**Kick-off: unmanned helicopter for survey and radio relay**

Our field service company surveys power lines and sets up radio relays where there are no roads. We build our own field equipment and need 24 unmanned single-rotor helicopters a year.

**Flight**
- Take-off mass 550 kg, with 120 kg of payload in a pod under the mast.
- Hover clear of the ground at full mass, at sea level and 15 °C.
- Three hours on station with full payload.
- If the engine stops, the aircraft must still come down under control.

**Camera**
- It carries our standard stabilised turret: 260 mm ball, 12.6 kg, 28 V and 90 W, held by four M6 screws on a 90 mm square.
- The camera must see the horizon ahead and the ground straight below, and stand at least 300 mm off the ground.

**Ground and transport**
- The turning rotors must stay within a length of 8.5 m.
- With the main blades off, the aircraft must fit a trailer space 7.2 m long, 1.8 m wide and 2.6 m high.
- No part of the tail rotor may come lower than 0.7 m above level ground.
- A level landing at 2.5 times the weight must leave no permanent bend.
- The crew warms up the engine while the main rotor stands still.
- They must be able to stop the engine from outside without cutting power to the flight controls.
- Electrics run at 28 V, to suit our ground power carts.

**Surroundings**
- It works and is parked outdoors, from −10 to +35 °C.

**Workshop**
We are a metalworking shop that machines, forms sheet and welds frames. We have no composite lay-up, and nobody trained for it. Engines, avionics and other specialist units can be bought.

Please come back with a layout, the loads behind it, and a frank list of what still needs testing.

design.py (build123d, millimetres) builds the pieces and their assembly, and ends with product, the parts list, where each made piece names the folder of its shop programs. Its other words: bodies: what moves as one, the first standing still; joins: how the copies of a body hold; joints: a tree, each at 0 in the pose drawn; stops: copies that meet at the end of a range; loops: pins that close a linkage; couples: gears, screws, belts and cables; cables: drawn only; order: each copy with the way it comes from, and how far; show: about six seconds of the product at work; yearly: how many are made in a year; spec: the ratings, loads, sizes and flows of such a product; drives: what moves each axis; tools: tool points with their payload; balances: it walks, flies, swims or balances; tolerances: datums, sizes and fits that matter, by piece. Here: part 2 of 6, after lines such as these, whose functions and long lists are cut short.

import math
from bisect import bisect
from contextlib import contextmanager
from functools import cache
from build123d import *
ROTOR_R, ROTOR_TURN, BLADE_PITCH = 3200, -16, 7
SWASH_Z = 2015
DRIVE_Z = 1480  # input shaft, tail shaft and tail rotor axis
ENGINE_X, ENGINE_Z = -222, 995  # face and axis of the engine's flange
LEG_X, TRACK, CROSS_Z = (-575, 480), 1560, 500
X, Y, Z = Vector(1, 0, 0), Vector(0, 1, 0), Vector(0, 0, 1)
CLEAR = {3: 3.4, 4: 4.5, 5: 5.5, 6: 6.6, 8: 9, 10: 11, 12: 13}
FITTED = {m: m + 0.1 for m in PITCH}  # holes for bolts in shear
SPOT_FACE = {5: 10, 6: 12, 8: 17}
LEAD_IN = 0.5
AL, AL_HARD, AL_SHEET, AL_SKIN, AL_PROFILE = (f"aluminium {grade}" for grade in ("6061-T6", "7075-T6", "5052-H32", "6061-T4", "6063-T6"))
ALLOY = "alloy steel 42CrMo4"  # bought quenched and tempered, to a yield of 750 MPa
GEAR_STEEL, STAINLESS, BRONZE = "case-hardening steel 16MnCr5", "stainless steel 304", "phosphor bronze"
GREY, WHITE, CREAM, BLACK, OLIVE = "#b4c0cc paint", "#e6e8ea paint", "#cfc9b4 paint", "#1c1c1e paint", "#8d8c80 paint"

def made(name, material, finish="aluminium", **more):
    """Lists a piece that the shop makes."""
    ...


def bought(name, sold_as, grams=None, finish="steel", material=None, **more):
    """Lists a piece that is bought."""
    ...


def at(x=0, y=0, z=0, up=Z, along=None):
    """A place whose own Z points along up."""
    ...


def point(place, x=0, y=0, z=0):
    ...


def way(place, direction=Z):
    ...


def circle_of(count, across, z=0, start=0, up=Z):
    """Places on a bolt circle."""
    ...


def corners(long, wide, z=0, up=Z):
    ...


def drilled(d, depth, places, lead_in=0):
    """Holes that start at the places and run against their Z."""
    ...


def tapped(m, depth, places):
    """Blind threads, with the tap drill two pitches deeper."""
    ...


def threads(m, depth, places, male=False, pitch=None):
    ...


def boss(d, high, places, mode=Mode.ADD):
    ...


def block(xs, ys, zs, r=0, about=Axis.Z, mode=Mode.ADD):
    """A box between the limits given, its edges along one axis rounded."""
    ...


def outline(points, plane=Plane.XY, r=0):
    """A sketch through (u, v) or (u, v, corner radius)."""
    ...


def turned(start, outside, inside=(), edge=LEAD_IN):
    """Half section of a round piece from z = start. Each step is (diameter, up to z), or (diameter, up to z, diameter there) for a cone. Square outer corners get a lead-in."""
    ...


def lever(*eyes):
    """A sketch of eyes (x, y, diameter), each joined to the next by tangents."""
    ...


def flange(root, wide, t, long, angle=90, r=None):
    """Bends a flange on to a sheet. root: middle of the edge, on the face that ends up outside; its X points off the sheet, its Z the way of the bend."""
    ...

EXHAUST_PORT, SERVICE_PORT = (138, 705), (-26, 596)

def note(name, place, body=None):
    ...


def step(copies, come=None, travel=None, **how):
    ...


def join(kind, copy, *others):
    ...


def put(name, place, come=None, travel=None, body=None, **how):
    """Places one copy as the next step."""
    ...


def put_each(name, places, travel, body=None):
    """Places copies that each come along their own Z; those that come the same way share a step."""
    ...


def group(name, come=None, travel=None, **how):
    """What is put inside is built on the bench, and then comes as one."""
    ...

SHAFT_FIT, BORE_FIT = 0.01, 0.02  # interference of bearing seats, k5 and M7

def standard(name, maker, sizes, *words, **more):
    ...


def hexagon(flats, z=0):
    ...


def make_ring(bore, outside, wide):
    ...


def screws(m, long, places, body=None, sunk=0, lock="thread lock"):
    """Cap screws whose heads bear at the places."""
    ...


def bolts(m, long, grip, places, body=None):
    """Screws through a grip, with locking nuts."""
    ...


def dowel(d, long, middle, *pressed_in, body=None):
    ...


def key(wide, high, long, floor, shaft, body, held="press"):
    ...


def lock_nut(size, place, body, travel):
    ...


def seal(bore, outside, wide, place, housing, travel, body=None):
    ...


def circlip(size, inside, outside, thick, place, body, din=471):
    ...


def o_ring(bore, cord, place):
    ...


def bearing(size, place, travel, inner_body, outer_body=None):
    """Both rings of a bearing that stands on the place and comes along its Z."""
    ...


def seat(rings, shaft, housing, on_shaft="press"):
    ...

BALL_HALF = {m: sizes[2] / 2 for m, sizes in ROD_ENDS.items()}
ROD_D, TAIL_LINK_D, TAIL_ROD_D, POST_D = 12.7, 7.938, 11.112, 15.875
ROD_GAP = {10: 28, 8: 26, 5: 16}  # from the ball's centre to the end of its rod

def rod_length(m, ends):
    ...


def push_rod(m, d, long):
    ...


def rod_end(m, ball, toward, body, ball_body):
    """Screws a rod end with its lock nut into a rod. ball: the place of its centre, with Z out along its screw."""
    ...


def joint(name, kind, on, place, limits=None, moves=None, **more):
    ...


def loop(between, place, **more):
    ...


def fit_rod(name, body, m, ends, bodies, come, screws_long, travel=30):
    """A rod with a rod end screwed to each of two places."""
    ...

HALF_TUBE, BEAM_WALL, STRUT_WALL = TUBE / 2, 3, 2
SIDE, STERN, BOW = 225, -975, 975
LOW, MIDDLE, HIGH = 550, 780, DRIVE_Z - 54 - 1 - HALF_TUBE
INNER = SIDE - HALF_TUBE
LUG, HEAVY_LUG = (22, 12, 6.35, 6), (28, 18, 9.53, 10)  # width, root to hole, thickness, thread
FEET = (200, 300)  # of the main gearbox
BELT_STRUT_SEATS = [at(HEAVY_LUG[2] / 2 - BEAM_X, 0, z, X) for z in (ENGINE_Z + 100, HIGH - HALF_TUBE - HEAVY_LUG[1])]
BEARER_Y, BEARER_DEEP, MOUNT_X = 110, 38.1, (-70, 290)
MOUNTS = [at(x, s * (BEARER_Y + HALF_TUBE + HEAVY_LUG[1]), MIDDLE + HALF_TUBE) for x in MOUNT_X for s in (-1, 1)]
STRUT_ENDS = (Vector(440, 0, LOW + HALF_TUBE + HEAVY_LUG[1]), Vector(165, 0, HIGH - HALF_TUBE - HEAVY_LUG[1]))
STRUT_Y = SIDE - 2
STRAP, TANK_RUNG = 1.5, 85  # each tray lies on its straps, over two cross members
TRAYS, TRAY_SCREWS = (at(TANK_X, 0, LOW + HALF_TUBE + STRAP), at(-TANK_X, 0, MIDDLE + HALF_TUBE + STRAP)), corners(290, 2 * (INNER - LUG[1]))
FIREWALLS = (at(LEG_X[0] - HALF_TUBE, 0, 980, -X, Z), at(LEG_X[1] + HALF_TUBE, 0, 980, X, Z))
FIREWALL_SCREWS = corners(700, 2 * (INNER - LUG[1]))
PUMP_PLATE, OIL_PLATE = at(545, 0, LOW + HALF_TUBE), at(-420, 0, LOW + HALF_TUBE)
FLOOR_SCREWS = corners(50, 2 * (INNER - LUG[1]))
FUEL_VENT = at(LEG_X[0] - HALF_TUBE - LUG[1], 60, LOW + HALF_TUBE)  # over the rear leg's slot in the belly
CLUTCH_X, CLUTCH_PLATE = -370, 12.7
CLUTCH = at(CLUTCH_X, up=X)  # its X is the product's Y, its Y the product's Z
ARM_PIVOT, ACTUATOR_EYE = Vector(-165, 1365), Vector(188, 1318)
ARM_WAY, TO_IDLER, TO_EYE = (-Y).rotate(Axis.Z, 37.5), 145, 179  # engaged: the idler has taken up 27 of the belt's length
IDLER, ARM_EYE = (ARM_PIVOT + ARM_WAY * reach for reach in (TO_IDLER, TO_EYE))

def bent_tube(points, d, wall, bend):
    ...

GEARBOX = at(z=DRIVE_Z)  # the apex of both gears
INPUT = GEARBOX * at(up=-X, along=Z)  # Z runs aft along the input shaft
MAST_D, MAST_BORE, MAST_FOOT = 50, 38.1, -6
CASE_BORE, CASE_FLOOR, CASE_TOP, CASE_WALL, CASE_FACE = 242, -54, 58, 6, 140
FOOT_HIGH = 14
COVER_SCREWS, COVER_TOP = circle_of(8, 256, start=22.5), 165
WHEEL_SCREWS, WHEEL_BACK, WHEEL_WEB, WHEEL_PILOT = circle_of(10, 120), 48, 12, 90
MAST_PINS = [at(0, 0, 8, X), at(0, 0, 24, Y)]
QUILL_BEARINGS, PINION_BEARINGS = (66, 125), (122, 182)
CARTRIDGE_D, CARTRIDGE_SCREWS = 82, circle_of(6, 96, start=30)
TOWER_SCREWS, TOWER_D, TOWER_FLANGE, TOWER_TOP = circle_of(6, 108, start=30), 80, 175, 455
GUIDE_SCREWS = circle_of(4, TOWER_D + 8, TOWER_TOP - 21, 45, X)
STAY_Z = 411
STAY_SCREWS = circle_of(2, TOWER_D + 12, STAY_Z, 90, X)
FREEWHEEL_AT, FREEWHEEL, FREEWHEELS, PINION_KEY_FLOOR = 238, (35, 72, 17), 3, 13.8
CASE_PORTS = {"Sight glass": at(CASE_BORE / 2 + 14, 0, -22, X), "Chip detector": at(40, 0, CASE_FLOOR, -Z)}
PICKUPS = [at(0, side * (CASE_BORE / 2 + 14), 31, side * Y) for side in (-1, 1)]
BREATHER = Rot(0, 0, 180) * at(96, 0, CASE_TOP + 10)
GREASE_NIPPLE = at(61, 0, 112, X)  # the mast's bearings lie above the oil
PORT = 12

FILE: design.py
@made("Main gear cover", AL, "aluminium")
def make_main_gear_cover():
    spigot, lower, upper = CASE_BORE - 0.06, *QUILL_BEARINGS
    with BuildPart() as part:
        revolve(turned(CASE_TOP - 11, [(spigot, 52.4), (spigot - 4.7, 56), (spigot, CASE_TOP), (274, CASE_TOP + 10), (166, 100, 122), (122, COVER_TOP)],
                       [(235, WHEEL_BACK + 2), (228, CASE_TOP), (146, lower - 4), (95 - BORE_FIT, lower + 23), (87, upper), (95 - BORE_FIT, COVER_TOP)]), Axis.Z)
        drilled(CLEAR[8], 10, [Pos(0, 0, CASE_TOP + 10) * p for p in COVER_SCREWS])
        tapped(6, 13, [Pos(0, 0, COVER_TOP) * p for p in TOWER_SCREWS])
        drilled(PORT, 10, [BREATHER])
        drilled(PORT, 20, [GREASE_NIPPLE])
    return part.part


@made("Pinion cartridge", AL_HARD, "aluminium")
def make_pinion_cartridge():
    spigot, front, rear = CARTRIDGE_D - 0.04, *PINION_BEARINGS
    with BuildPart() as part:
        revolve(turned(front, [(spigot, 131), (spigot - 3.2, 133.8), (spigot, CASE_FACE), (108, CASE_FACE + 10),
                (CARTRIDGE_D, CASE_FACE + 18), (76, rear + 30)],
                [(72 - BORE_FIT, front + 28), (64, front + 32), (55, rear), (62 - BORE_FIT, rear + 30)]), Axis.Z)
        drilled(CLEAR[6], 10, [Pos(0, 0, CASE_FACE + 10) * p for p in CARTRIDGE_SCREWS])
    return part.part


@made("Seal sleeve", ALLOY, "steel")
def make_seal_sleeve():
    with BuildPart() as part:
        revolve(turned(PINION_BEARINGS[1] + 18, [(45, FREEWHEEL_AT)], [(35.05, FREEWHEEL_AT)]), Axis.Z)
    return part.part


@made("Mast tower", AL, "#6e7076 paint")
def make_mast_tower():
    with BuildPart() as part:
        revolve(turned(COVER_TOP - 4, [(94.94, COVER_TOP), (122, TOWER_FLANGE), (TOWER_D - 0.05, TOWER_TOP)],
                [(72 - BORE_FIT, COVER_TOP + 6), (66, TOWER_TOP - 12), (72 - BORE_FIT, TOWER_TOP)]), Axis.Z)
        drilled(CLEAR[6], 10, [Pos(0, 0, TOWER_FLANGE) * p for p in TOWER_SCREWS])
        drilled(5, 16, GUIDE_SCREWS + STAY_SCREWS)
    return part.part


def port_fitting(long, head, high):
    with BuildPart() as part:
        extrude(hexagon(19), 6)
        revolve(turned(-long, [(PORT, 0), (head, high)]), Axis.Z)
    return part.part


@bought("Sight glass", "oil sight glass M12", 25, "brass", threads=threads(PORT, 10, [at()], True))
def make_sight_glass():
    return port_fitting(10, 15, 8)


@bought("Chip detector", "magnetic chip detector and drain plug M12 with temperature sensor", 45, threads=threads(PORT, 10, [at()], True))
def make_chip_detector():
    return port_fitting(10, 14, 24)


@bought("Speed pickup", "Hall gear tooth speed sensor M12", 40, threads=threads(PORT, 18, [at()], True))
def make_speed_pickup():
    return port_fitting(18, 13, 22)


@bought("Breather", "filler and breather plug M12", 25, "brass", threads=threads(PORT, 9, [at()], True))
def make_breather():
    return port_fitting(9, 17, 20)


@bought("Grease nipple", "grease nipple M12", 15, threads=threads(PORT, 12, [at()], True))
def make_grease_nipple():
    return port_fitting(12, 6.5, 16)


def fit_main_gearbox():
    wheel_place = GEARBOX * at(up=-Z, along=X)
    with group("main gearbox", Z, 150):
        put("Main gear case", GEARBOX)
        with group("gear cover with mast", Z, 80):
            hub = put("Wheel hub", GEARBOX, body="mast")
            mast = put("Mast", GEARBOX, Z, 180, "mast")
            for pin in MAST_PINS:
                dowel(12, 70, GEARBOX * pin, hub, mast, body="mast")
            put("Main bevel wheel", wheel_place, -Z, 70, "mast")
            screws(8, 20, [wheel_place * Pos(0, 0, WHEEL_WEB - WHEEL_BACK) * p for p in WHEEL_SCREWS], "mast")
            lower = bearing("32012", GEARBOX * at(z=QUILL_BEARINGS[0]), 750, "mast")
            cover = put("Main gear cover", GEARBOX, Z, 750)
            seat(lower, hub, cover)
            seat(bearing("32012", GEARBOX * at(z=QUILL_BEARINGS[1]), 700, "mast"), hub, cover)
            lock_nut("KM12", GEARBOX * at(z=QUILL_BEARINGS[1] + 23), "mast", 650)
            with group("mast tower", Z, 650):
                tower = put("Mast tower", GEARBOX)
                seal(MAST_D, 72, 8, GEARBOX * at(z=COVER_TOP + 6, up=-Z), tower, 20)
                seat(bearing("61910", GEARBOX * at(z=TOWER_TOP - 12), 20, "mast"), mast, tower, "glue")  # retaining compound
            o_ring(237, 3, GEARBOX * at(z=54.2, up=-Z))
        screws(8, 25, [GEARBOX * Pos(0, 0, CASE_TOP + 10) * p for p in COVER_SCREWS])
        with group("pinion cartridge", -X, 80):
            pinion_place = GEARBOX * at(up=X, along=-Z)
            pinion = put("Main pinion", pinion_place, body="input shaft")
            front = bearing("33207", INPUT * at(z=PINION_BEARINGS[0]), 220, "input shaft")
            cartridge = put("Pinion cartridge", INPUT, -X, 220)
            seat(front, pinion, cartridge)
            seat(bearing("32007", INPUT * at(z=PINION_BEARINGS[1]), 160, "input shaft"), pinion, cartridge)
            join("glue", put("Seal sleeve", INPUT, -X, 140, "input shaft"), pinion)  # the compound keeps oil from passing under it
            seal(45, 62, 8, INPUT * at(z=PINION_BEARINGS[1] + 21), cartridge, 140)
            key(10, 6, 45, pinion_place * at(PINION_KEY_FLOOR, 0, -FREEWHEEL_AT - 25, X, Z), pinion, "input shaft")
            o_ring(78, 2, INPUT * at(z=132.4, up=-Z))
        screws(6, 20, [INPUT * Pos(0, 0, CASE_FACE + 10) * p for p in CARTRIDGE_SCREWS])
        for name, place in (*CASE_PORTS.items(), ("Breather", BREATHER), ("Grease nipple", GREASE_NIPPLE), *(("Speed pickup", p) for p in PICKUPS)):
            put_each(name, [GEARBOX * place], 25)
        fit_belt_stage()
    screws(10, 25, [GEARBOX * p for p in corners(*FEET, CASE_FLOOR + FOOT_HIGH)])
    joint("input shaft", "hinge", "airframe", INPUT * at(z=PINION_BEARINGS[1]))
    joint("mast", "hinge", "airframe", GEARBOX * at(z=QUILL_BEARINGS[1], up=-Z))


# ---------------------------------------------------------------- engine, belt stage and clutch
ENGINE = "aero motor: turbocharged flat-four engine 85 kW at 5800 rpm with 2.43 to 1 gearbox, starter, 28 V 40 A generator and crank encoder"
CRANK_Z, MOUNT_HIGH, ENGINE_FOOT, FLANGE_SCREWS = ENGINE_Z - 75, 30, 12, circle_of(6, 75)
LOWER_SHEAVE = at(ENGINE_X, 0, ENGINE_Z, -X, Z)
TURBO, TURBO_FLANGE, MUFFLER = Vector(385, -40, 885), MIDDLE + HALF_TUBE + MOUNT_HIGH + 4, Vector(330, 0, 672)
ENGINE_PORTS = {"coolant out": at(130, 0, 1060), "coolant in": at(20, 40, 1035), "oil out": at(-140, 0, 818, -Z), "oil in": at(120, 40, 816, -Z),
        "fuel front": at(235, 150, 1130), "fuel rear": at(-130, 80, 1020, Y),
                "generator": at(-150, 180, 945, Y), "starter": at(420, 112, 965, X), "earth": at(375, 30, 985, X), "loom": at(365, -50, 990, X),
                        "throttle": at(235, -150, 1130)}
SHEAVE_D, SHEAVE_WIDE, RIBS, RIB_PITCH, GROOVE = 218, 84, 5, 15, (12.9, 13.8, 38)  # SPA grooves to ISO 4183: top width, depth, angle
BELT_BACK, IDLER_D, FAN_SHEET, SHEAVE_POCKET = 3, 80, 1.9, (100, 174, 35)
FAN_SCREWS, FAN_BLADES, KEEPER_SCREWS, KEEPER_TOP = circle_of(4, 176), 8, circle_of(3, 86, start=60), SHEAVE_WIDE + 6
ARM_X, ARM_THICK, ARM_HUB, PIVOT_D, POST, EYE = -323, 12.7, 24, 25, 17, 13.3
PIVOT_BASE = ARM_X - ARM_HUB - CLUTCH_X - 0.15
PIPE_D, PIPE_WALL, PIPE_BEND, BELLOWS = 50.8, 1.5, 152, 80
TAILPIPE = [MUFFLER + Vector(0, -175, 0), MUFFLER + Vector(0, -305, 0), Vector(EXHAUST_PORT[0] - 14, -436, EXHAUST_PORT[1] + 10)]


def spigots(ports, d=12):
    boss(d, 30, [p * Pos(0, 0, -30) for p in ports.values()])


@bought("Engine", ENGINE, 72000, "aluminium", "aluminium A356", threads=threads(10, 20, BELT_STRUT_SEATS[:1]))
def make_engine():
    foot = MIDDLE + HALF_TUBE + MOUNT_HIGH
    with BuildPart() as part:
        block((-90, 300), (-85, 85), (foot + 8, 1015), 35, Axis.X)
        extrude(Plane.YZ.offset(-90) * lever((0, CRANK_Z - 25, 125), (0, ENGINE_Z, 140)), -85)
        boss(80, 30, [at(-175, 0, ENGINE_Z, -X)])
        boss(180, 55, [at(300, 0, CRANK_Z + 20, X)])
        for x in MOUNT_X:
            block((x - 22, x + 22), (-163, 163), (foot, foot + ENGINE_FOOT), 20)
        for side, first in ((-1, 25), (1, 50)):
            for x in (first, first + 122):
                boss(88, 130, [at(x, side * 60, CRANK_Z, side * Y)])
                boss(116, 4, [at(x, side * y, CRANK_Z, side * Y) for y in range(96, 180, 14)])
                block((x - 56, x + 56), sorted((side * 186, side * 264)), (CRANK_Z - 58, CRANK_Z + 62), 14, Axis.Y)
                block((x - 42, x + 42), sorted((side * 264, side * 288)), (CRANK_Z - 40, CRANK_Z + 46), 18, Axis.Y)
                boss(34, 110, [at(x, side * 200, CRANK_Z + 50, (0, -0.45 * side, 1))])
            boss(38, 260 - first, [at(first - 22, side * 152, 1076, X)])
            block((205, 262), sorted((side * 122, side * 182)), (1030, 1112), 10)
            boss(34, 340 - first, [at(first, side * 186, CRANK_Z - 62, X)])
        boss(96, 390, [at(305, -195, 1092, Y)])
        boss(40, 410, [at(338, -205, CRANK_Z - 62, Y)])
        boss(104, 150, [at(TURBO.X, -5, TURBO.Z + 10, -Y)])
        boss(84, 55, [at(TURBO.X + 8, -150, TURBO.Z + 10, -Y)])
        boss(PIPE_D, 30, [at(TURBO.X, TURBO.Y, TURBO_FLANGE)])
        boss(66, 4, [at(TURBO.X, TURBO.Y, TURBO_FLANGE)])
        boss(72, 140, [at(270, 112, 965, X)])
        boss(110, 95, [at(-195, 112, 935, X)])
        boss(56, 35, [at(130, 0, 1005)])
        strut = BELT_STRUT_SEATS[0].position
        block((strut.X - 20, strut.X), (-16, 16), (ENGINE_Z + 40, strut.Z + 16), 12, Axis.X)
        drilled(10, 20, BELT_STRUT_SEATS[:1])
        spigots(ENGINE_PORTS, 16)
        drilled(CLEAR[10], ENGINE_FOOT, [p * Pos(0, 0, MOUNT_HIGH + ENGINE_FOOT) for p in MOUNTS])
        drilled(40.1, 80, [at(-205, 0, ENGINE_Z, -X)])
    return part.part


@bought("Engine flange", ENGINE, 1700, "steel", ALLOY, threads=threads(8, 12, FLANGE_SCREWS))
def make_engine_flange():
    with BuildPart() as part:
        revolve(turned(-97, [(40, -12), (110, 0), (47, 8)]), Axis.Z)
        drilled(8, 12, FLANGE_SCREWS)
    return part.part


@bought("Engine mount", "bonded anti-vibration bobbin 50 x 30, M10 stud and socket", 130, "black rubber", "steel C45",
        threads=threads(10, 10, [at()], True) + threads(10, 14, [at(z=MOUNT_HIGH)]))
def make_engine_mount():
    with BuildPart() as part:
        revolve(turned(-10, [(10, 0), (50, 3), (48, 15, 42), (42, 27, 48), (50, MOUNT_HIGH)], [(0, MOUNT_HIGH - 15), (10, MOUNT_HIGH)], 0), Axis.Z)
    return part.part


BELT_STRUT_ENDS = [p * at(z=BALL_HALF[10]) for p in BELT_STRUT_SEATS]


@made("Belt strut", AL_HARD)
def make_belt_strut():
    """Holds engine and gearbox apart against the belt, so that the rubber mounts aren't pulled."""
    return push_rod(10, POST_D, rod_length(10, BELT_STRUT_ENDS))


def groove_middles():
    return [SHEAVE_WIDE / 2 + RIB_PITCH * (k - (RIBS - 1) / 2) for k in range(RIBS)]


def groove_half(depth):
    return GROOVE[0] / 2 - depth * math.tan(math.radians(GROOVE[2] / 2))


def sheave_rim():
    root, top, floor = SHEAVE_D - 2 * GROOVE[1], groove_half(0), groove_half(GROOVE[1])
    return [s for z in groove_middles() for s in ((SHEAVE_D, z - top), (SHEAVE_D, z - floor, root), (root, z + floor),
            (root, z + top, SHEAVE_D))] + [(SHEAVE_D, SHEAVE_WIDE)]


@made("Lower pulley", AL)
def make_lower_pulley():
    with BuildPart() as part:
        revolve(turned(0, sheave_rim(), [(47.03, 13), (164, SHEAVE_WIDE)]), Axis.Z)
        drilled(CLEAR[8], 13, [Pos(0, 0, 13) * p for p in FLANGE_SCREWS])
        tapped(5, 12, [Pos(0, 0, SHEAVE_WIDE) * p for p in FAN_SCREWS])
    return part.part


@made("Upper pulley", AL)
def make_upper_pulley():
    with BuildPart() as part:
        revolve(turned(0, sheave_rim(), [(64, FREEWHEEL_AT + ENGINE_X), (FREEWHEEL[1] - BORE_FIT, SHEAVE_WIDE)]), Axis.Z)
        hub, rim, deep = SHEAVE_POCKET
        for start in (0, SHEAVE_WIDE - deep):
            revolve(turned(start, [(rim, start + deep)], [(hub, start + deep)], 0), Axis.Z, mode=Mode.SUBTRACT)
        block((0, FREEWHEEL[1] / 2 + 4.6), (-4, 4), (0, SHEAVE_WIDE), mode=Mode.SUBTRACT)
        tapped(5, 12, [Pos(0, 0, SHEAVE_WIDE) * p for p in KEEPER_SCREWS])
    return part.part


@made("Freewheel keeper", AL)
def make_freewheel_keeper():
    with BuildPart() as part:
        revolve(turned(FREEWHEEL_AT + ENGINE_X + FREEWHEELS * FREEWHEEL[2] + 0.15, [(71.8, SHEAVE_WIDE), (98, KEEPER_TOP)], [(65, KEEPER_TOP)]), Axis.Z)
        drilled(CLEAR[5], 6, [Pos(0, 0, KEEPER_TOP) * p for p in KEEPER_SCREWS])
    return part.part


@bought("Freewheel", "sprag freewheel with ball race CSK35-PP, keyed inside and outside, 175 N m", 300, material="bearing steel 100Cr6")
def make_freewheel():
    bore, outside, wide = FREEWHEEL
    with BuildPart() as part:
        revolve(turned(0, [(outside, wide)], [(bore, wide)]), Axis.Z)
        block((0, bore / 2 + 2.4), (-5, 5), (0, wide), mode=Mode.SUBTRACT)
        block((outside / 2 - 2.5, outside), (-4, 4), (0, wide), mode=Mode.SUBTRACT)
    return part.part


@made("Cooling fan", AL_SHEET)
def make_cooling_fan():
    t = FAN_SHEET
    with BuildPart() as part:
        boss(196, t, [at()])
        boss(130, t, [at()], Mode.SUBTRACT)
        for arm in circle_of(FAN_BLADES, 0):
            extrude(outline([(80, 0), (160, 0), (160, 22, 6), (80, 40)], Plane(arm)), t)
            flange(arm * at(134, along=-Y), 52, t, 50, 35)
        boss(CLEAR[5], t, FAN_SCREWS, Mode.SUBTRACT)
    return part.part


def belt_line(out, z):
    """The belt's run in the clutch plate's frame, at out beyond the pulleys' rims."""
    wheels = [(Vector(0, ENGINE_Z), SHEAVE_D / 2 + out), (Vector(0, DRIVE_Z), SHEAVE_D / 2 + out), (IDLER, out - BELT_BACK - IDLER_D / 2)]
    runs = []
    for (a, ra), (b, rb) in zip(wheels, wheels[1:] + wheels[:1]):
        side = (b - a).normalized().rotate(Axis.Z, -math.degrees(math.acos((ra - rb) / (b - a).length)))
        runs.append((a + side * ra + Z * z, b + side * rb + Z * z))
    return Wire([e for (p, q), (r, _) in zip(runs, runs[1:] + runs[:1]) for e in (Edge.make_line(p, q), Edge.make_tangent_arc(q, q - p, r))])


@bought("Drive belt", "banded wedge belt, 5 ribs XPA 1650", 1000, "black rubber", "rubber CR")
def make_drive_belt():
    deep, middles = 9, groove_middles()
    inner = [(0.3, middles[0] - RIB_PITCH / 2), *((out, z + s * (groove_half(-out) - 0.02)) for z in middles
            for out, s in ((0.3, -1), (-deep, -1), (-deep, 1), (0.3, 1))), (0.3, middles[-1] + RIB_PITCH / 2)]
    with BuildPart() as part:
        loft([Face(belt_line(BELT_BACK, z)) for _, z in (inner[0], inner[-1])], ruled=True)
        loft([Face(belt_line(*level)) for level in inner], ruled=True, mode=Mode.SUBTRACT)
    return part.part


@made("Clutch arm", AL_HARD)
def make_clutch_arm():
    with BuildPart() as part:
        extrude(lever((0, 0, 48), (TO_IDLER, 0, 42), (TO_EYE, 0, 28)), ARM_THICK)
        boss(40, ARM_HUB, [at(up=-Z)])
        drilled(PIVOT_D, ARM_HUB + ARM_THICK, [at(z=-ARM_HUB, up=-Z)], LEAD_IN)
        for d, x in ((CLEAR[10], TO_IDLER), (10, TO_EYE)):
            boss(d, ARM_THICK, [at(x)], Mode.SUBTRACT)
    return part.part


def pivot_post(base_d, base, d, journal):
    with BuildPart() as part:
        revolve(turned(0, [(base_d, base), (d - 0.06, base + journal)], [(10.2, base + journal)], 0.3), Axis.Z)
    return part.part


@made("Long pivot post", STAINLESS, "stainless steel")
def make_long_pivot_post():
    return pivot_post(42, PIVOT_BASE, PIVOT_D, ARM_HUB + EYE)


@made("Short pivot post", STAINLESS, "stainless steel")
def make_short_pivot_post():
    return pivot_post(27, POST, 16, EYE)


@made("Idler roller", AL)
def make_idler_roller():
    with BuildPart() as part:
        revolve(turned(0, [(IDLER_D, SHEAVE_WIDE)], [(35 - BORE_FIT, 10), (30, SHEAVE_WIDE - 10), (35 - BORE_FIT, SHEAVE_WIDE)]), Axis.Z)
    return part.part


@made("Idler axle", ALLOY, "steel")
def make_idler_axle():
    start = ARM_X + ARM_THICK - ENGINE_X + SHEAVE_WIDE
    with BuildPart() as part:
        revolve(turned(start, [(34, -1.2), (22, 0), (17 + SHAFT_FIT, SHEAVE_WIDE), (16.2, SHEAVE_WIDE + 1.1),
                (17 + SHAFT_FIT, SHEAVE_WIDE + 4)], edge=0.3), Axis.Z)
        tapped(10, 20, [at(z=start, up=-Z)])
    return part.part


ACTUATOR = "self-locking electric screw actuator 28 V 3 A, 1500 N, 100 stroke, with limit switches and potentiometer"
ACTUATOR_LONG, ACTUATOR_PLUG = (ACTUATOR_EYE - ARM_EYE).length, at(145, 41, up=X)
ACTUATOR_AT = CLUTCH * at(ACTUATOR_EYE.X, ACTUATOR_EYE.Y, POST + EYE / 2, along=ARM_EYE - ACTUATOR_EYE)


def actuator_eye(x):
    boss(28, ARM_THICK, [at(x, 0, -ARM_THICK / 2)])
    boss(16, ARM_THICK, [at(x, 0, -ARM_THICK / 2)], Mode.SUBTRACT)


@bought("Clutch actuator", ACTUATOR, 1100, BLACK, AL)
def make_clutch_actuator():
    with BuildPart() as part:
        boss(12, 15, [at(10, up=X)])
        actuator_eye(0)
        block((22, 55), (-20, 62), (-19, 19), 12, Axis.X)
        boss(34, 165, [at(55, up=X)])
        boss(36, 80, [at(55, 41, up=X)])
        spigots({"plug": ACTUATOR_PLUG})
        drilled(20.1, 155, [at(220, up=X)])
    return part.part


@bought("Clutch actuator rod", ACTUATOR, 250, "chrome", STAINLESS)
def make_clutch_actuator_rod():
    with BuildPart() as part:
        boss(20, ACTUATOR_LONG - 22 - 65, [at(65, up=X)])
        boss(12, 12, [at(ACTUATOR_LONG - 22, up=X)])
        actuator_eye(ACTUATOR_LONG)
    return part.part


MUFFLER_SCREWS = [at(LEG_X[1] - HALF_TUBE - LUG[1], y, LOW + HALF_TUBE) for y in (-70, 70)]


@bought("Muffler", "stainless muffler of the engine, 140 x 340", 3200, "stainless steel", STAINLESS)
def make_muffler():
    with BuildPart() as part:
        boss(140, 340, [at(*(MUFFLER - Y * 170), Y)])
        fillet(part.edges().filter_by(GeomType.CIRCLE), 15)
        block((MUFFLER.X, MUFFLER.X + 136), (-85, 85), (LOW + HALF_TUBE, LOW + HALF_TUBE + 4))
        block((MUFFLER.X, MUFFLER.X + 4), (-85, 85), (LOW + HALF_TUBE, MUFFLER.Z - 60))
        inlet, outlet = at(TURBO.X, TURBO.Y, TURBO_FLANGE - BELLOWS, -Z), at(*(MUFFLER - Y * 200), Y)
        boss(PIPE_D, 70, [inlet])
        boss(66, 4, [inlet])
        boss(PIPE_D - 3.2, 35, [outlet])
        boss(44, 60, [inlet, outlet], Mode.SUBTRACT)
        boss(120, 320, [at(*(MUFFLER - Y * 160), Y)], Mode.SUBTRACT)
        boss(CLEAR[6], 4, MUFFLER_SCREWS, Mode.SUBTRACT)
    return part.part


@bought("Exhaust bellows", "stainless exhaust bellows 50 x 80 with V-band flanges", 220, "stainless steel", STAINLESS)
def make_exhaust_bellows():
    folds = [fold for z in range(20, BELLOWS - 20, 8) for fold in ((PIPE_D, z + 4, 60), (60, z + 8, PIPE_D))]
    with BuildPart() as part:
        revolve(turned(0, [(66, 4), (PIPE_D, 20), *folds, (PIPE_D, BELLOWS - 4), (66, BELLOWS)], [(48, BELLOWS)], 0), Axis.Z)
    return part.part


@bought("Exhaust clip", "V-band clamp clip 66", 50, "stainless steel", STAINLESS, flexible=True)
def make_exhaust_clip():
    with BuildPart() as part:
        revolve(turned(-5.5, [(69, 5.5)], [(55, -4), (66, 4), (55, 5.5)], 0), Axis.Z)
    return part.part


@made("Tailpipe", STAINLESS, "blackened steel")
def make_tailpipe():
    return bent_tube(TAILPIPE, PIPE_D, PIPE_WALL, PIPE_BEND)


def fit_engine():
    with group("exhaust", path=[[0, 0, 3], [-70, 0, 0], [0, -500, 0]]):
        muffler = put("Muffler", at())
        join("weld", put("Tailpipe", at(), -Y, 40), muffler)
    screws(6, 10, [p * Pos(0, 0, 4) for p in MUFFLER_SCREWS])
    bellows = put("Exhaust bellows", at(TURBO.X, TURBO.Y, TURBO_FLANGE - BELLOWS), Z, 60)
    put_each("Engine mount", MOUNTS, 15)
    step([note("Engine", at()), note("Engine flange", LOWER_SHEAVE, "engine")], Y, 560)
    for place in MOUNTS:
        screws(10, 25, [place * Pos(0, 0, MOUNT_HIGH + ENGINE_FOOT)], sunk=42)
    for drop, other in ((0, "Engine-1"), (BELLOWS, muffler)):
        join("clamp", put("Exhaust clip", at(TURBO.X, TURBO.Y, TURBO_FLANGE - drop), in_place="opened"), bellows, other)
    for side in (-1, 1):
        ends = [at(p.X, side * STRUT_Y, p.Z, side * Y) for p in STRUT_ENDS]
        put("Lift strut", at(*ends[0].position, STRUT_ENDS[1] - STRUT_ENDS[0], side * Y), side * Y, 40)
        screws(10, 12, [p * Pos(0, 0, BEAM_WALL) for p in ends])
    fit_rod("Belt strut", None, 10, BELT_STRUT_ENDS, (None, None), X, (30, 25))
    put("Lower pulley", LOWER_SHEAVE, -X, 20, "engine")
    screws(8, 25, [LOWER_SHEAVE * Pos(0, 0, 13) * p for p in FLANGE_SCREWS], "engine")
    joint("engine", "hinge", "airframe", LOWER_SHEAVE * at(z=-50))


def fit_belt_stage():
    sheave, shaft = INPUT * at(z=-ENGINE_X) * Rot(0, 0, 180), "input shaft"
    with group("upper pulley", -X, 110):
        pulley = put("Upper pulley", sheave, body=shaft)
        key(8, 7, 50, sheave * at(FREEWHEEL[1] / 2 + 4.6, 0, FREEWHEEL_AT + ENGINE_X + 25.5, -X, Z), pulley, shaft, "glue")
        for k in range(FREEWHEELS):
            join("press", put("Freewheel", sheave * at(z=FREEWHEEL_AT + ENGINE_X + k * FREEWHEEL[2]), -X, 80, shaft), pulley, "Main pinion-1")
        put("Freewheel keeper", sheave, -X, 25, shaft)
        screws(5, 16, [sheave * at(z=KEEPER_TOP) * p for p in KEEPER_SCREWS], shaft)
    lock_nut("KM7", INPUT * at(z=FREEWHEEL_AT + FREEWHEELS * FREEWHEEL[2]), shaft, 45)

def fit_clutch():
    put("Drive belt", at(ENGINE_X - SHEAVE_WIDE, up=X), in_place="wound")
    put("Cooling fan", LOWER_SHEAVE * at(z=SHEAVE_WIDE), -X, 10, "engine")
    screws(5, 12, [LOWER_SHEAVE * at(z=SHEAVE_WIDE + FAN_SHEET) * p for p in FAN_SCREWS], "engine")
    arm, roller = at(ARM_X, up=X), at(ENGINE_X - SHEAVE_WIDE, up=X) * at(*IDLER)
    actuator, washer_thick = ACTUATOR_AT, 2.5
    washer = standard("Large washer M10", make_ring, (10.5, 30, washer_thick), "large washer ISO 7093 M10, 10.5 x 30 x 2.5", material="steel C45")

    def pivot(place, long, screw, body=None):
        put_each(washer, [place * at(z=long + EYE)], 5, body)
        screws(10, screw, [place * at(z=long + EYE + washer_thick)], body)

    with group("clutch", path=[[0, -40, 0], [0, 0, -55], [-150, 0, 0], [0, -500, 0]]):
        put("Clutch arm", arm * at(*ARM_PIVOT, along=ARM_WAY), body="clutch arm")
        with group("idler", X, 10):
            axle = put("Idler axle", roller, body="clutch arm")
            inner = bearing("6003", roller, 100, "clutch arm", "idler")
            wheel = put("Idler roller", roller, X, 100, "idler")
            seat(inner, axle, wheel)
            seat(bearing("6003", roller * at(z=SHEAVE_WIDE - 10), 20, "clutch arm", "idler"), axle, wheel)
            join("snap", circlip(17, 16.2, 22, 1, roller * at(z=SHEAVE_WIDE + 0.05), "clutch arm"), axle)
        screws(10, 30, [arm * at(*IDLER, -Z)], "clutch arm")
        put("Short pivot post", arm * at(*ARM_EYE, -Z), -X, 5, "clutch arm")
        step([note("Clutch actuator", actuator, "clutch actuator"), note("Clutch actuator rod", actuator, "clutch")], -X, 20)
        pivot(arm * at(*ARM_EYE, -Z), POST, 45, "clutch arm")
        put("Long pivot post", CLUTCH * at(*ARM_PIVOT), -X, 45)
        put("Short pivot post", CLUTCH * at(*ACTUATOR_EYE), -X, 20)
    pivot(CLUTCH * at(*ARM_PIVOT), PIVOT_BASE + ARM_HUB, 75)
    pivot(CLUTCH * at(*ACTUATOR_EYE), POST, 45)
    joint("clutch arm", "hinge", "airframe", arm * at(ARM_PIVOT.X, ARM_PIVOT.Y, ARM_THICK / 2), [-32.5, 0])
    joint("idler", "hinge", "clutch arm", roller * at(z=5))
    joint("clutch actuator", "hinge", "airframe", actuator, [-3, 3])
    joint("clutch", "slide", "clutch actuator", actuator * at(190, up=X), [0, 100])
    loop(["clutch", "clutch arm"], actuator * at(ACTUATOR_LONG))


# ---------------------------------------------------------------- fuel and oil
TANK, TANK_CORNER, TANK_WALL, TANK_MOUTH, TRAY, STRAP_Y = (340, 410, 560), 45, 3.5, 50, 1.9, 100  # 72 litres
FIREWALL, FLOOR_PLATE = 0.46, 1.9
PUMPS, PUMP_SCREWS = [at(0, y) for y in (-85, 85)], [at(0, y) for y in (-35, 35)]
OIL_TANK_AT, OIL_TANK_SCREWS, THROTTLE_AT = at(0, 90), circle_of(3, 110), at(-10, -40, along=-Y)
THROTTLE_ARM, THROTTLE_SWING = 50, 40  # 64 of stroke
ANCHOR, ANCHOR_AT, ANCHOR_SCREWS = (25.4, 12.7), 165, circle_of(2, 13)  # the post that holds the cable's sheath
FERRULE, FERRULE_THREAD, FERRULE_OUT = 12, 14, 12
SWIVEL_AT, SWIVEL_BALL, SWIVEL = ANCHOR_AT - 10, 10, 8  # the guide tube swivels so many degrees each way, and the arm asks for 6
GUIDE_TUBE, END_ROD = (7, 88), (5, 120)  # diameter and length; the rod's is measured from the arm's eye
SERVICE_PANEL = at(SERVICE_PORT[0] - 30, -322, 590, -Y, X)
SERVICE_SCREWS = [at(SERVICE_PORT[0] - 30 + x, -SIDE - HALF_TUBE - LUG[1], LOW - HALF_TUBE, -Z) for x in (-60, 60)]
SERVICE_FITTINGS = {"Stop button": at(0, 30), "Refuelling coupling": at(-10, -15), "Ground power socket": at(55, 5), "Master switch": at(45, 48)}


@made("Fuel tank", "HDPE", "white plastic")
def make_fuel_tank():
    with BuildPart() as part:
        for wall, mode in ((0, Mode.ADD), (TANK_WALL, Mode.SUBTRACT)):
            add(tank_body(wall), mode=mode)
        drilled(TANK_MOUTH, 10, [at(z=TANK[2])])
    return part.part


def tank_body(wall=0):
    with BuildPart() as part:
        with Locations((0, 0, TANK[2] / 2)):
            Box(*(size - 2 * wall for size in TANK))
        fillet(part.edges(), TANK_CORNER - wall)
    return part.part


TANK_PORTS = {"feed": at(0, 36, 14, Y), "fill": at(0, -36, 14, -Y), "transfer": at(-36, 0, 14, -X), "level": at(0, 0, 30)}


@bought("Tank head", "expanding tank plug 50 with dip tube and level sender", 450, "aluminium", AL)
def make_tank_head():
    with BuildPart() as part:
        revolve(turned(15 - TANK[2], [(14, -10), (TANK_MOUTH, 0), (76, 5), (56, 24)]), Axis.Z)
        spigots(TANK_PORTS)
    return part.part


@bought("Fuel vent", "overboard fuel vent with flame arrester, M6", 20, "stainless steel", STAINLESS, threads=threads(6, 7, [at()], True))
def make_fuel_vent():
    with BuildPart() as part:
        extrude(hexagon(12), 6)
        revolve(turned(-148, [(4, -7), (6, 0), (9, 25)], edge=0), Axis.Z)
        drilled(3.2, 173, [at(z=25)])
    return part.part


@bought("Tank strap", "polyester webbing strap 38 with buckle", 120, "black plastic", "fabric")
def make_tank_strap():
    with BuildPart() as part:
        for t, mode in ((STRAP, Mode.ADD), (0, Mode.SUBTRACT)):
            x, low, high = TANK[0] / 2 + t, -TRAY - t, TANK[2] + t
            extrude(outline([(-x, low), (x, low), (x, high, TANK_CORNER + t), (-x, high, TANK_CORNER + t)], Plane.XZ), 19, both=True, mode=mode)
    return part.part


def plate(long, wide, t, *holes, lip=0):
    """A plate, with a lip bent up on two edges where it must be stiff; holes are (diameter, places)."""
    with BuildPart() as part:
        block((-long / 2, long / 2), (-wide / 2, wide / 2), (0, t), 10)
        for edge in circle_of(2, long) if lip else ():
            flange(edge, wide - 20, t, lip)
        for d, places in holes:
            boss(d, t, places, Mode.SUBTRACT)
    return part.part


@made("Tank tray", AL)
def make_tank_tray():
    return plate(TANK[0], 2 * INNER, TRAY, (CLEAR[6], TRAY_SCREWS))


FIREWALL_WAYS, GROMMET = [at(x, y) for x in (-270, 270) for y in (-150, 150)] + [at(330, 40), at(330, -40)], (40, 48)  # bore, and the hole that it fits


@made("Rear firewall", STAINLESS, "stainless steel")
def make_rear_firewall():
    return plate(800, 2 * INNER - 2, FIREWALL, (CLEAR[6], FIREWALL_SCREWS))


@made("Front firewall", STAINLESS, "stainless steel")
def make_front_firewall():
    return plate(800, 2 * INNER - 2, FIREWALL, (CLEAR[6], FIREWALL_SCREWS), (GROMMET[1], FIREWALL_WAYS))


@bought("Grommet", "fireproof silicone grommet 40 for a hole of 48", 12, "black rubber", "silicone")
def make_grommet():
    with BuildPart() as part:
        revolve(turned(-2, [(GROMMET[1] + 3, 0), (GROMMET[1], FIREWALL), (GROMMET[1] + 8, FIREWALL + 2)], [(GROMMET[0], FIREWALL + 2)]), Axis.Z)
    return part.part


@made("Pump plate", AL_SHEET)
def make_pump_plate():
    return plate(80, 2 * SIDE, FLOOR_PLATE, (CLEAR[6], FLOOR_SCREWS), (CLEAR[5], [pump * p for pump in PUMPS for p in PUMP_SCREWS]), lip=10)


@made("Oil tank plate", AL_SHEET)
def make_oil_tank_plate():
    return plate(160, 2 * INNER - 2, FLOOR_PLATE, (CLEAR[6], FLOOR_SCREWS),
            (CLEAR[5], [*(OIL_TANK_AT * p for p in OIL_TANK_SCREWS), *(THROTTLE_AT * p for p in FLAT_SERVO_SCREWS),
                    *(throttle_post() * p for p in ANCHOR_SCREWS)]), lip=10)


def throttle_eye():
    """The ball on the throttle arm, with Z along the cable, seen from the top of the oil tank plate."""
    return THROTTLE_AT * FLAT_SERVO_SHAFT * at(THROTTLE_ARM, 0, 8 + CRANK_THICK + BALL_HALF[5], Y)


def throttle_post():
    x, y, _ = point(throttle_eye(), z=ANCHOR_AT - ANCHOR[1] / 2)
    return at(x, y)


@made("Throttle post", AL)
def make_throttle_post():
    (wide, thick), high = ANCHOR, throttle_eye().position.Z
    with BuildPart() as part:
        block((-wide / 2, wide / 2), (-thick / 2, thick / 2), (0, high + 12))
        drilled(FERRULE, thick, [at(0, thick / 2, high, Y)])
        tapped(5, 10, from_below(ANCHOR_SCREWS))
    return part.part


CABLE_END = "end fitting of the push-pull throttle cable: M12 hub, swivelling guide tube and M5 end rod, 70 stroke"


@bought("Throttle ferrule", CABLE_END, 22, "stainless steel", STAINLESS, threads=threads(FERRULE, FERRULE_THREAD, [at()], True))
def make_throttle_ferrule():
    with BuildPart() as part:
        extrude(hexagon(17), 5)
        revolve(turned(-FERRULE_THREAD, [(FERRULE, 0), (10, FERRULE_OUT)]), Axis.Z)
        drilled(4.6, FERRULE_OUT + FERRULE_THREAD, [at(z=FERRULE_OUT)])
        drilled(GUIDE_TUBE[0] + 1.5, SWIVEL_BALL, [at(z=SWIVEL_AT - ANCHOR_AT)])
        with Locations((0, 0, SWIVEL_AT - ANCHOR_AT)):
            Sphere(SWIVEL_BALL / 2 + 0.03, mode=Mode.SUBTRACT)
    return part.part


@bought("Throttle guide tube", CABLE_END, 15, "brass", BRONZE)
def make_throttle_guide_tube():
    with BuildPart() as part:
        Sphere(SWIVEL_BALL / 2)
        boss(*GUIDE_TUBE, [at(up=-Z)])
        drilled(END_ROD[0] + 0.1, GUIDE_TUBE[1] + SWIVEL_BALL, [at(z=SWIVEL_BALL)])
    return part.part


@bought("Throttle end rod", CABLE_END, 18, "stainless steel", STAINLESS, threads=threads(5, 12, [at(z=ROD_GAP[5], up=-Z)]))
def make_throttle_end_rod():
    """Swaged on to the cable's core, which so runs only straight, inside the guide tube."""
    with BuildPart() as part:
        revolve(turned(ROD_GAP[5], [(8, ROD_GAP[5] + 16), END_ROD]), Axis.Z)
        drilled(5, 12, [at(z=ROD_GAP[5], up=-Z)])
    return part.part


def fit_throttle_cable(eye):
    swivel, ball = eye * at(z=SWIVEL_AT), eye * at(up=-Y)
    step([note("Throttle ferrule", eye * at(z=ANCHOR_AT)), note("Throttle guide tube", swivel, "throttle guide"),
            note("Throttle end rod", eye, "throttle rod")], way(eye), ANCHOR_AT)
    rod_end(5, ball, swivel.position, "throttle rod", "throttle servo")
    screws(5, 18, [ball * at(z=BALL_HALF[5])], "throttle servo")
    joint("throttle guide", "hinge", "airframe", swivel * at(up=-Y), [-SWIVEL, SWIVEL])
    joint("throttle rod", "slide", "throttle guide", eye * at(z=END_ROD[1] - 10), [-33, 33])
    loop(["throttle rod", "throttle servo"], ball, type="ball")


def from_below(places, t=0):
    return [p * at(z=-t, up=-Z) for p in places]


PUMP_PORTS = {"in": at(0, -45, 70), "out": at(0, 45, 70), "plug": at(0, 0, 66)}


@bought("Fuel pump", "electric fuel pump 28 V 2 A with filter and check valve", 700, "brass", AL, threads=threads(5, 9, from_below(PUMP_SCREWS)))
def make_fuel_pump():
    with BuildPart() as part:
        block((-20, 20), (-45, 45), (0, 14), 4)
        boss(48, 125, [at(0, -62.5, 32, Y)])
        spigots(PUMP_PORTS)
        drilled(5, 9, from_below(PUMP_SCREWS))
    return part.part


OIL_TANK_PORTS = {"in": at(92, 0, 150, X), "out": at(92, 0, 30, X)}


@bought("Oil tank", "dry-sump oil tank of the engine, 3 litres", 1600, "stainless steel", STAINLESS, threads=threads(5, 9, from_below(OIL_TANK_SCREWS)))
def make_oil_tank():
    with BuildPart() as part:
        revolve(turned(0, [(150, 165), (158, 172), (150, 180, 60)]), Axis.Z)
        spigots(OIL_TANK_PORTS, 16)
        drilled(5, 9, from_below(OIL_TANK_SCREWS))
    return part.part


@made("Service panel", AL_SHEET, BLACK)
def make_service_panel():
    edge = LOW - HALF_TUBE - SERVICE_PANEL.position.Z + 1.5 * FLOOR_PLATE
    with BuildPart() as part:
        extrude(outline([(-90, edge), (90, edge), (90, 70, 15), (-90, 70, 15)]), -FLOOR_PLATE)
        flange(at(0, edge, 0, -Z, -Y), 180, FLOOR_PLATE, 78)
        drilled(22.3, FLOOR_PLATE, SERVICE_FITTINGS.values())
        drilled(CLEAR[6], FLOOR_PLATE, [SERVICE_PANEL.inverse() * p * Pos(0, 0, FLOOR_PLATE) for p in SERVICE_SCREWS])
    return part.part


def panel_fitting(*front):
    with BuildPart() as part:
        revolve(turned(-32, [(19, -12), (22, 0), (29, 4), *front]), Axis.Z)
    return part.part


PANEL_THREAD = threads(22, 12, [at()], True, 1)


@bought("Stop button", "latching emergency stop button 22 mm, 28 V 6 A", 45, "#5a1410 plastic", "PA6", threads=PANEL_THREAD)
def make_stop_button():
    return panel_fitting((18, 12), (36, 18), (36, 22, 26))


@bought("Master switch", "key switch 22 mm, 28 V 6 A, key removable on and off", 50, BLACK, "PA6", threads=PANEL_THREAD)
def make_master_switch():
    return panel_fitting((24, 12))


@bought("Refuelling coupling", "dry-break fuel coupling, panel mount 22 mm", 90, BLACK, AL, threads=PANEL_THREAD)
def make_refuelling_coupling():
    return panel_fitting((20, 14), (24, 24))


@bought("Ground power socket", "ground power socket 28 V 40 A, panel mount 22 mm", 50, BLACK, AL, threads=PANEL_THREAD)
def make_ground_power_socket():
    return panel_fitting((25, 14))


def fit_fuel_and_oil():
    with group("oil tank plate", path=[[0, 0, 7], [-400, 0, 0]]):
        put("Oil tank plate", OIL_PLATE)
        top = OIL_PLATE * at(z=FLOOR_PLATE)
        put("Oil tank", top * OIL_TANK_AT, Z, 10)
        screws(5, 10, from_below([OIL_PLATE * OIL_TANK_AT * p for p in OIL_TANK_SCREWS]))
        fit_flat_servo(top * THROTTLE_AT, FLOOR_PLATE, "Throttle arm", "throttle servo", THROTTLE_SWING)
        put("Throttle post", top * throttle_post(), Z, 5)
        screws(5, 10, from_below([OIL_PLATE * throttle_post() * p for p in ANCHOR_SCREWS]))
        fit_throttle_cable(top * throttle_eye())
    with group("fuel pumps", Z, 30):
        put("Pump plate", PUMP_PLATE)
        put_each("Fuel pump", [PUMP_PLATE * at(z=FLOOR_PLATE) * p for p in PUMPS], 10)
        screws(5, 10, from_below([PUMP_PLATE * pump * p for pump in PUMPS for p in PUMP_SCREWS]))
    for place in (floor * at(z=FLOOR_PLATE) * p for floor in (OIL_PLATE, PUMP_PLATE) for p in FLOOR_SCREWS):
        screws(6, 8, [place], sunk=20)
    with group("service panel", -Y, 40):
        put("Service panel", SERVICE_PANEL)
        nut = standard("Panel nut", make_ring, (22, 29, 4), "panel nut M22x1", threads=threads(22, 4, [at(z=4)], pitch=1))
        for name, place in SERVICE_FITTINGS.items():
            put(name, SERVICE_PANEL * place, -Y, 40)
            put_each(nut, from_below([SERVICE_PANEL * place], FLOOR_PLATE), 35)
    screws(6, 8, [p * Pos(0, 0, FLOOR_PLATE) for p in SERVICE_SCREWS])


def fit_tanks():
    put("Rear firewall", FIREWALLS[0], path=[[-3, 0, 0], [0, 0, 900]])
    with group("front firewall", path=[[4, 0, 0], [0, 0, 900]]):
        sheet = put("Front firewall", FIREWALLS[1])
        for grommet in put_each("Grommet", [FIREWALLS[1] * p for p in FIREWALL_WAYS], 8):
            join("snap", grommet, sheet)
    for wall in FIREWALLS:
        screws(6, 8, [wall * at(z=FIREWALL) * p for p in FIREWALL_SCREWS])
    put("Fuel vent", FUEL_VENT, Z, 155)
    for k, (tray, come) in enumerate(zip(TRAYS, (X, -X))):
        floor, base = put("Tank tray", tray, Z, 5), tray * at(z=TRAY)
        screws(6, 8, [base * p for p in TRAY_SCREWS])
        with group(f"fuel tank {k + 1}", come, 400):
            tank = put("Fuel tank", base)
            join("press", put("Tank head", base * at(z=TANK[2]), Z, 560), tank)  # its rubber collar is expanded in the mouth
        for side in (-1, 1):
            join("tie", put("Tank strap", base * at(y=side * STRAP_Y), in_place="tied"), tank, floor)


# ---------------------------------------------------------------- swashplate and servos
SWASH = at(z=SWASH_Z)
TURNING = Rot(0, 0, ROTOR_TURN)
GUIDE_D, GUIDE_TOP = 55, 590
SWASH_BALL = (74, 40, 85, 32)  # GE 55: sphere, its width, outside, its width
SWASH_SEAT, FIXED_BALL_Z, FIXED_BALL_R, TURNING_BALL_Z, TURNING_BALL_R = -6, -27, 88, -1, 95
RETAINER, RETAINER_SCREWS = 1.9, circle_of(4, 131, start=22.5)
SERVO_ANGLES, SERVO_ARM, SERVO_Z, SERVO_SWING = (60, 180, 300), 40, DRIVE_Z + 280, 32
DECK, BRACKET = 4.76, 4.76
DECK_Z = DRIVE_Z + TOWER_FLANGE + DECK
SERVO_FACE, SERVO_FLANGE = 29, 10.5  # from the push rod to the servo's case, and from the case to its arm
SERVOS = [Rot(0, 0, a) * at(FIXED_BALL_R + SERVO_ARM, SERVO_FACE, SERVO_Z, -Y) for a in SERVO_ANGLES]  # Z out along the shaft, Y up
SERVO_SCREWS = [Pos(0, -22) * p for p in corners(44, 92)]
SERVO_FOOT_SCREWS = [at(x, DECK_Z + BRACKET - SERVO_Z, 34, Y) for x in (-20, 20)]
ARM_SCREWS = circle_of(4, 22, start=45)
SCISSOR, SCISSOR_TURN, SCISSOR_EYE, SCISSOR_WIDE = 70, -45, 12, 26
COLLAR_Z, COLLAR_HINGE, STAY_HINGE = 2106, 52, 58
LID_POSTS = [at(190, 0), at(-110, 165), at(-70, -185)]


@made("Swashplate guide", AL_HARD, BLACK)
def make_swashplate_guide():  # its black is hard anodising
    with BuildPart() as part:
        revolve(turned(TOWER_TOP - 30, [(TOWER_D + 9, TOWER_TOP + 5), (GUIDE_D - 0.05, GUIDE_TOP)],
                [(TOWER_D, TOWER_TOP), (64, TOWER_TOP + 1), (MAST_D + 1.4, GUIDE_TOP)]), Axis.Z)
        boss(SPOT_FACE[5], 2, GUIDE_SCREWS, Mode.SUBTRACT)
        drilled(CLEAR[5], 8, GUIDE_SCREWS)
    return part.part


@bought("Swashplate ball", "spherical plain bearing GE 55, PTFE lined", 330, "chrome", "bearing steel 100Cr6")
def make_swashplate_ball():
    with BuildPart() as part:
        Sphere(SWASH_BALL[0] / 2)
        Cylinder(SWASH_BALL[0], SWASH_BALL[1], mode=Mode.INTERSECT)
        Cylinder(GUIDE_D / 2, SWASH_BALL[1], mode=Mode.SUBTRACT)
    return part.part


@bought("Swashplate ball race", "spherical plain bearing GE 55, PTFE lined", 410, "steel", "bearing steel 100Cr6")
def make_swashplate_ball_race():
    with BuildPart() as part:
        Cylinder(SWASH_BALL[2] / 2, SWASH_BALL[3])
        Sphere(SWASH_BALL[0] / 2 + 0.03, mode=Mode.SUBTRACT)
    return part.part


def lugged(d, reach, wide, angles, z, blend=6, ear=None):
    """A round sketch with square-ended lugs, and an ear beside the scissor's ball at (angle, radius)."""
    with BuildSketch(Plane.XY.offset(z)) as sketch:
        Circle(d / 2)
        for angle in angles:
            Rectangle(reach, wide, rotation=angle, align=(Align.MIN, Align.CENTER))
        if ear:
            with Locations(Rot(0, 0, ear[0]) * Pos(0, -BALL_HALF[8])):
                Rectangle(ear[1] + 8, 12, align=(Align.MIN, Align.MAX))
        fillet([v for v in sketch.vertices() if abs(math.hypot(v.X, v.Y) - d / 2) < 0.01 and abs(v.Y) > 0.01], blend)
    return sketch.sketch


def lug_balls(radius, z, angles):
    return [Rot(0, 0, a) * at(radius, 0, z, X) for a in angles]


@made("Swashplate fixed ring", AL_HARD, CREAM)
def make_swashplate_fixed_ring():
    reach, angles = FIXED_BALL_R - BALL_HALF[8], SERVO_ANGLES
    with BuildPart() as part:
        revolve(turned(FIXED_BALL_Z + 7, [(102, SWASH_SEAT), (95 + SHAFT_FIT, SWASH_SEAT + 13), (91.5, SWASH_SEAT + 16.15), (95 + SHAFT_FIT, 23)]), Axis.Z)
        extrude(lugged(104, reach, 16, angles, FIXED_BALL_Z - 7, ear=(0, FIXED_BALL_R)), 14)
        drilled(8, 12, [at(FIXED_BALL_R, -BALL_HALF[8], FIXED_BALL_Z, Y)])
        drilled(SWASH_BALL[2] - BORE_FIT, 23 + SWASH_BALL[3] / 2, [at(z=23)], LEAD_IN)
        boss(88.5, 3.15, [at(z=SWASH_BALL[3] / 2)], Mode.SUBTRACT)
        drilled(79, 50, [at()])
        tapped(8, 14, lug_balls(reach, FIXED_BALL_Z, angles))
    return part.part


@made("Swashplate turning ring", AL_HARD, CREAM)
def make_swashplate_turning_ring():
    reach, angles, top = TURNING_BALL_R - BALL_HALF[8], (90, -90), SWASH_SEAT + 13
    with BuildPart() as part:
        extrude(lugged(140, reach, 16, angles, top - 16, ear=(SCISSOR_TURN, TURNING_BALL_R)), 16)
        drilled(8, 12, [Rot(0, 0, SCISSOR_TURN) * at(TURNING_BALL_R, -BALL_HALF[8], TURNING_BALL_Z, Y)])
        drilled(120 - BORE_FIT, 13, [at(z=top)], LEAD_IN)
        drilled(113, 16, [at(z=top)])
        drilled(4, 16, [Pos(0, 0, top) * p for p in RETAINER_SCREWS])
        tapped(8, 14, lug_balls(reach, TURNING_BALL_Z, angles))
    return part.part


@made("Swashplate retainer", STAINLESS, "stainless steel")
def make_swashplate_retainer():
    with BuildPart() as part:
        boss(140, RETAINER, [at()])
        boss(113, RETAINER, [at()], Mode.SUBTRACT)
        boss(CLEAR[4], RETAINER, RETAINER_SCREWS, Mode.SUBTRACT)
    return part.part


@made("Scissor stay", AL_HARD, "#6e7076 paint")
def make_scissor_stay():
    with BuildPart() as part:
        extrude(lugged(TOWER_D + 13, STAY_HINGE + 7, SCISSOR_EYE - 0.1, [0], STAY_Z - 7, 3.5), 14)
        drilled(TOWER_D, 14, [at(z=STAY_Z + 7)], LEAD_IN)
        drilled(FITTED[6], SCISSOR_EYE, [at(STAY_HINGE, SCISSOR_EYE / 2, STAY_Z, Y)])
        boss(SPOT_FACE[5], 2, STAY_SCREWS, Mode.SUBTRACT)
        drilled(CLEAR[5], 8, STAY_SCREWS)
    return part.part


@made("Drive collar", AL_HARD, BLACK)
def make_drive_collar():
    with BuildPart() as part:
        revolve(turned(-36, [(78, -7)], edge=0), Axis.Z)
        extrude(lugged(78, COLLAR_HINGE + 7, SCISSOR_EYE - 0.1, [0], -7, 7.5), 14)
        boss(66, 40, [at(z=7)])
        drilled(MAST_D, 90, [at(z=47)], LEAD_IN)
        drilled(68, 24, [at(z=-36, up=-Z)])
        drilled(FITTED[6], SCISSOR_EYE, [at(COLLAR_HINGE, SCISSOR_EYE / 2, 0, Y)])
        drilled(6, 80, [at(0, 40, 0, Y)])
    return part.part


@made("Scissor fork", AL_HARD, CREAM)
def make_scissor_fork():
    with BuildPart() as part:
        extrude(lever((0, 0, 14), (SCISSOR, 0, 14)), SCISSOR_WIDE / 2, both=True)
        for xs in ((-20, 17), (SCISSOR - 17, SCISSOR + 20)):
            block(xs, (-8, 8), (-SCISSOR_EYE / 2, SCISSOR_EYE / 2), 3.5, Axis.Y, Mode.SUBTRACT)
        drilled(FITTED[6], SCISSOR_WIDE, [at(x, 0, SCISSOR_WIDE / 2) for x in (0, SCISSOR)])
    return part.part


@made("Scissor arm", AL_HARD, CREAM)
def make_scissor_arm():
    long, half = SCISSOR - ROD_GAP[8], SCISSOR_EYE / 2 - 0.05
    with BuildPart() as part:
        extrude(outline([(-7, -7, 6), (long, -7), (long, 7), (-7, 7, 6)]), half, both=True)
        drilled(FITTED[6], 2 * half, [at(z=half)])
        tapped(8, 18, [at(long, up=X)])
    return part.part


SERVO = "redundant brushless rotary servo actuator 28 V 4 A, 30 N m, with gearbox and absolute encoders"


@bought("Swashplate servo", SERVO, 1800, BLACK, AL, threads=threads(5, 10, SERVO_SCREWS))
def make_swashplate_servo():
    with BuildPart() as part:
        block((-28, 28), (-76, 32), (-58, 0), 7)
        boss(34, 40, [at(0, y, -58, -Z) for y in (-52, -14)])
        boss(20, 16, [at(0, 18, -58, -Z)])
        drilled(20.1, 16, [at()])
        drilled(5, 10, SERVO_SCREWS)
    return part.part


@bought("Swashplate servo output", SERVO, 90, threads=threads(5, 8, [Pos(0, 0, SERVO_FLANGE) * p for p in ARM_SCREWS]))
def make_swashplate_servo_output():
    with BuildPart() as part:
        revolve(turned(-16, [(20, 0.5), (30, SERVO_FLANGE), (8, SERVO_FLANGE + 5)]), Axis.Z)
        drilled(5, 8, [Pos(0, 0, SERVO_FLANGE) * p for p in ARM_SCREWS])
    return part.part


@made("Servo arm", AL_HARD, "aluminium")
def make_servo_arm():
    face, top = SERVO_FLANGE, SERVO_FACE - BALL_HALF[8]
    with BuildPart() as part:
        extrude(Plane.XY.offset(face) * lever((0, 0, 32), (-SERVO_ARM, 0, 18)), top - face)
        drilled(FITTED[8], 10, [at(z=top)])
        drilled(CLEAR[5], 10, [Pos(0, 0, top) * p for p in ARM_SCREWS])
        drilled(8, 10, [at(-SERVO_ARM, 0, top)])
    return part.part


@made("Servo bracket", AL_SHEET, "aluminium")
def make_servo_bracket():
    edge = DECK_Z - SERVO_Z + 2.5 * BRACKET
    with BuildPart() as part:
        extrude(outline([(-32, edge), (32, edge), (32, 34, 8), (-32, 34, 8)]), BRACKET)
        flange(at(0, edge, along=-Y), 64, BRACKET, 36)
        boss(32, BRACKET, [at()], Mode.SUBTRACT)
        boss(CLEAR[5], BRACKET, SERVO_SCREWS, Mode.SUBTRACT)
        drilled(CLEAR[6], BRACKET, SERVO_FOOT_SCREWS)
    return part.part


@made("Servo deck", AL, "aluminium")
def make_servo_deck():
    feet = [(servo * p).position for servo in SERVOS for p in SERVO_FOOT_SCREWS]
    with BuildPart() as part:
        boss(420, DECK, [at()])
        boss(TOWER_D + 1, DECK, [at()], Mode.SUBTRACT)
        boss(96, DECK, circle_of(3, 240, start=-2), Mode.SUBTRACT)
        boss(CLEAR[5], DECK, LID_POSTS, Mode.SUBTRACT)
        boss(CLEAR[6], DECK, [*TOWER_SCREWS, *(at(p.X, p.Y) for p in feet)], Mode.SUBTRACT)
    return part.part


def servo_rod_ends(k):
    return SERVOS[k] * at(-SERVO_ARM, 0, SERVO_FACE), SWASH * lug_balls(FIXED_BALL_R, FIXED_BALL_Z, SERVO_ANGLES)[k]


@made("Servo rod", AL_HARD, "aluminium")
def make_servo_rod():
    return push_rod(8, ROD_D, rod_length(8, servo_rod_ends(0)))


def fit_scissor(name, turn, hinge, ball, on, ring):
    """Two links from a hinge at (radius, z) to a ball at (radius, z), with the elbow outward."""
    a, b = (Vector(r, 0, z) for r, z in (hinge, ball))
    aside = (b - a).cross(Y).normalized()
    elbow = (a + b) / 2 + aside * math.copysign(math.sqrt(SCISSOR**2 - (b - a).length ** 2 / 4), aside.X)
    fork, arm, end = turn * at(*a, Y, elbow - a), turn * at(*elbow, Y, b - elbow), turn * at(*b, Y)
    put("Scissor fork", fork, way(fork, X), 25, f"{name} fork")
    bolts(6, 35, SCISSOR_WIDE, [fork * Pos(0, 0, SCISSOR_WIDE / 2)], f"{name} fork")
    with group(f"{name} arm", way(turn, X), 40):
        put("Scissor arm", arm, body=f"{name} arm")
        rod_end(8, end, arm.position, f"{name} arm", ring)
    bolts(6, 35, SCISSOR_WIDE, [arm * Pos(0, 0, SCISSOR_WIDE / 2)], f"{name} fork")
    screws(8, 30, [end * Pos(0, 0, BALL_HALF[8])], ring)
    joint(f"{name} fork", "hinge", on, fork, [-40, 40])
    joint(f"{name} arm", "hinge", f"{name} fork", arm, [-60, 60])
    loop([f"{name} arm", ring], end, type="ball")
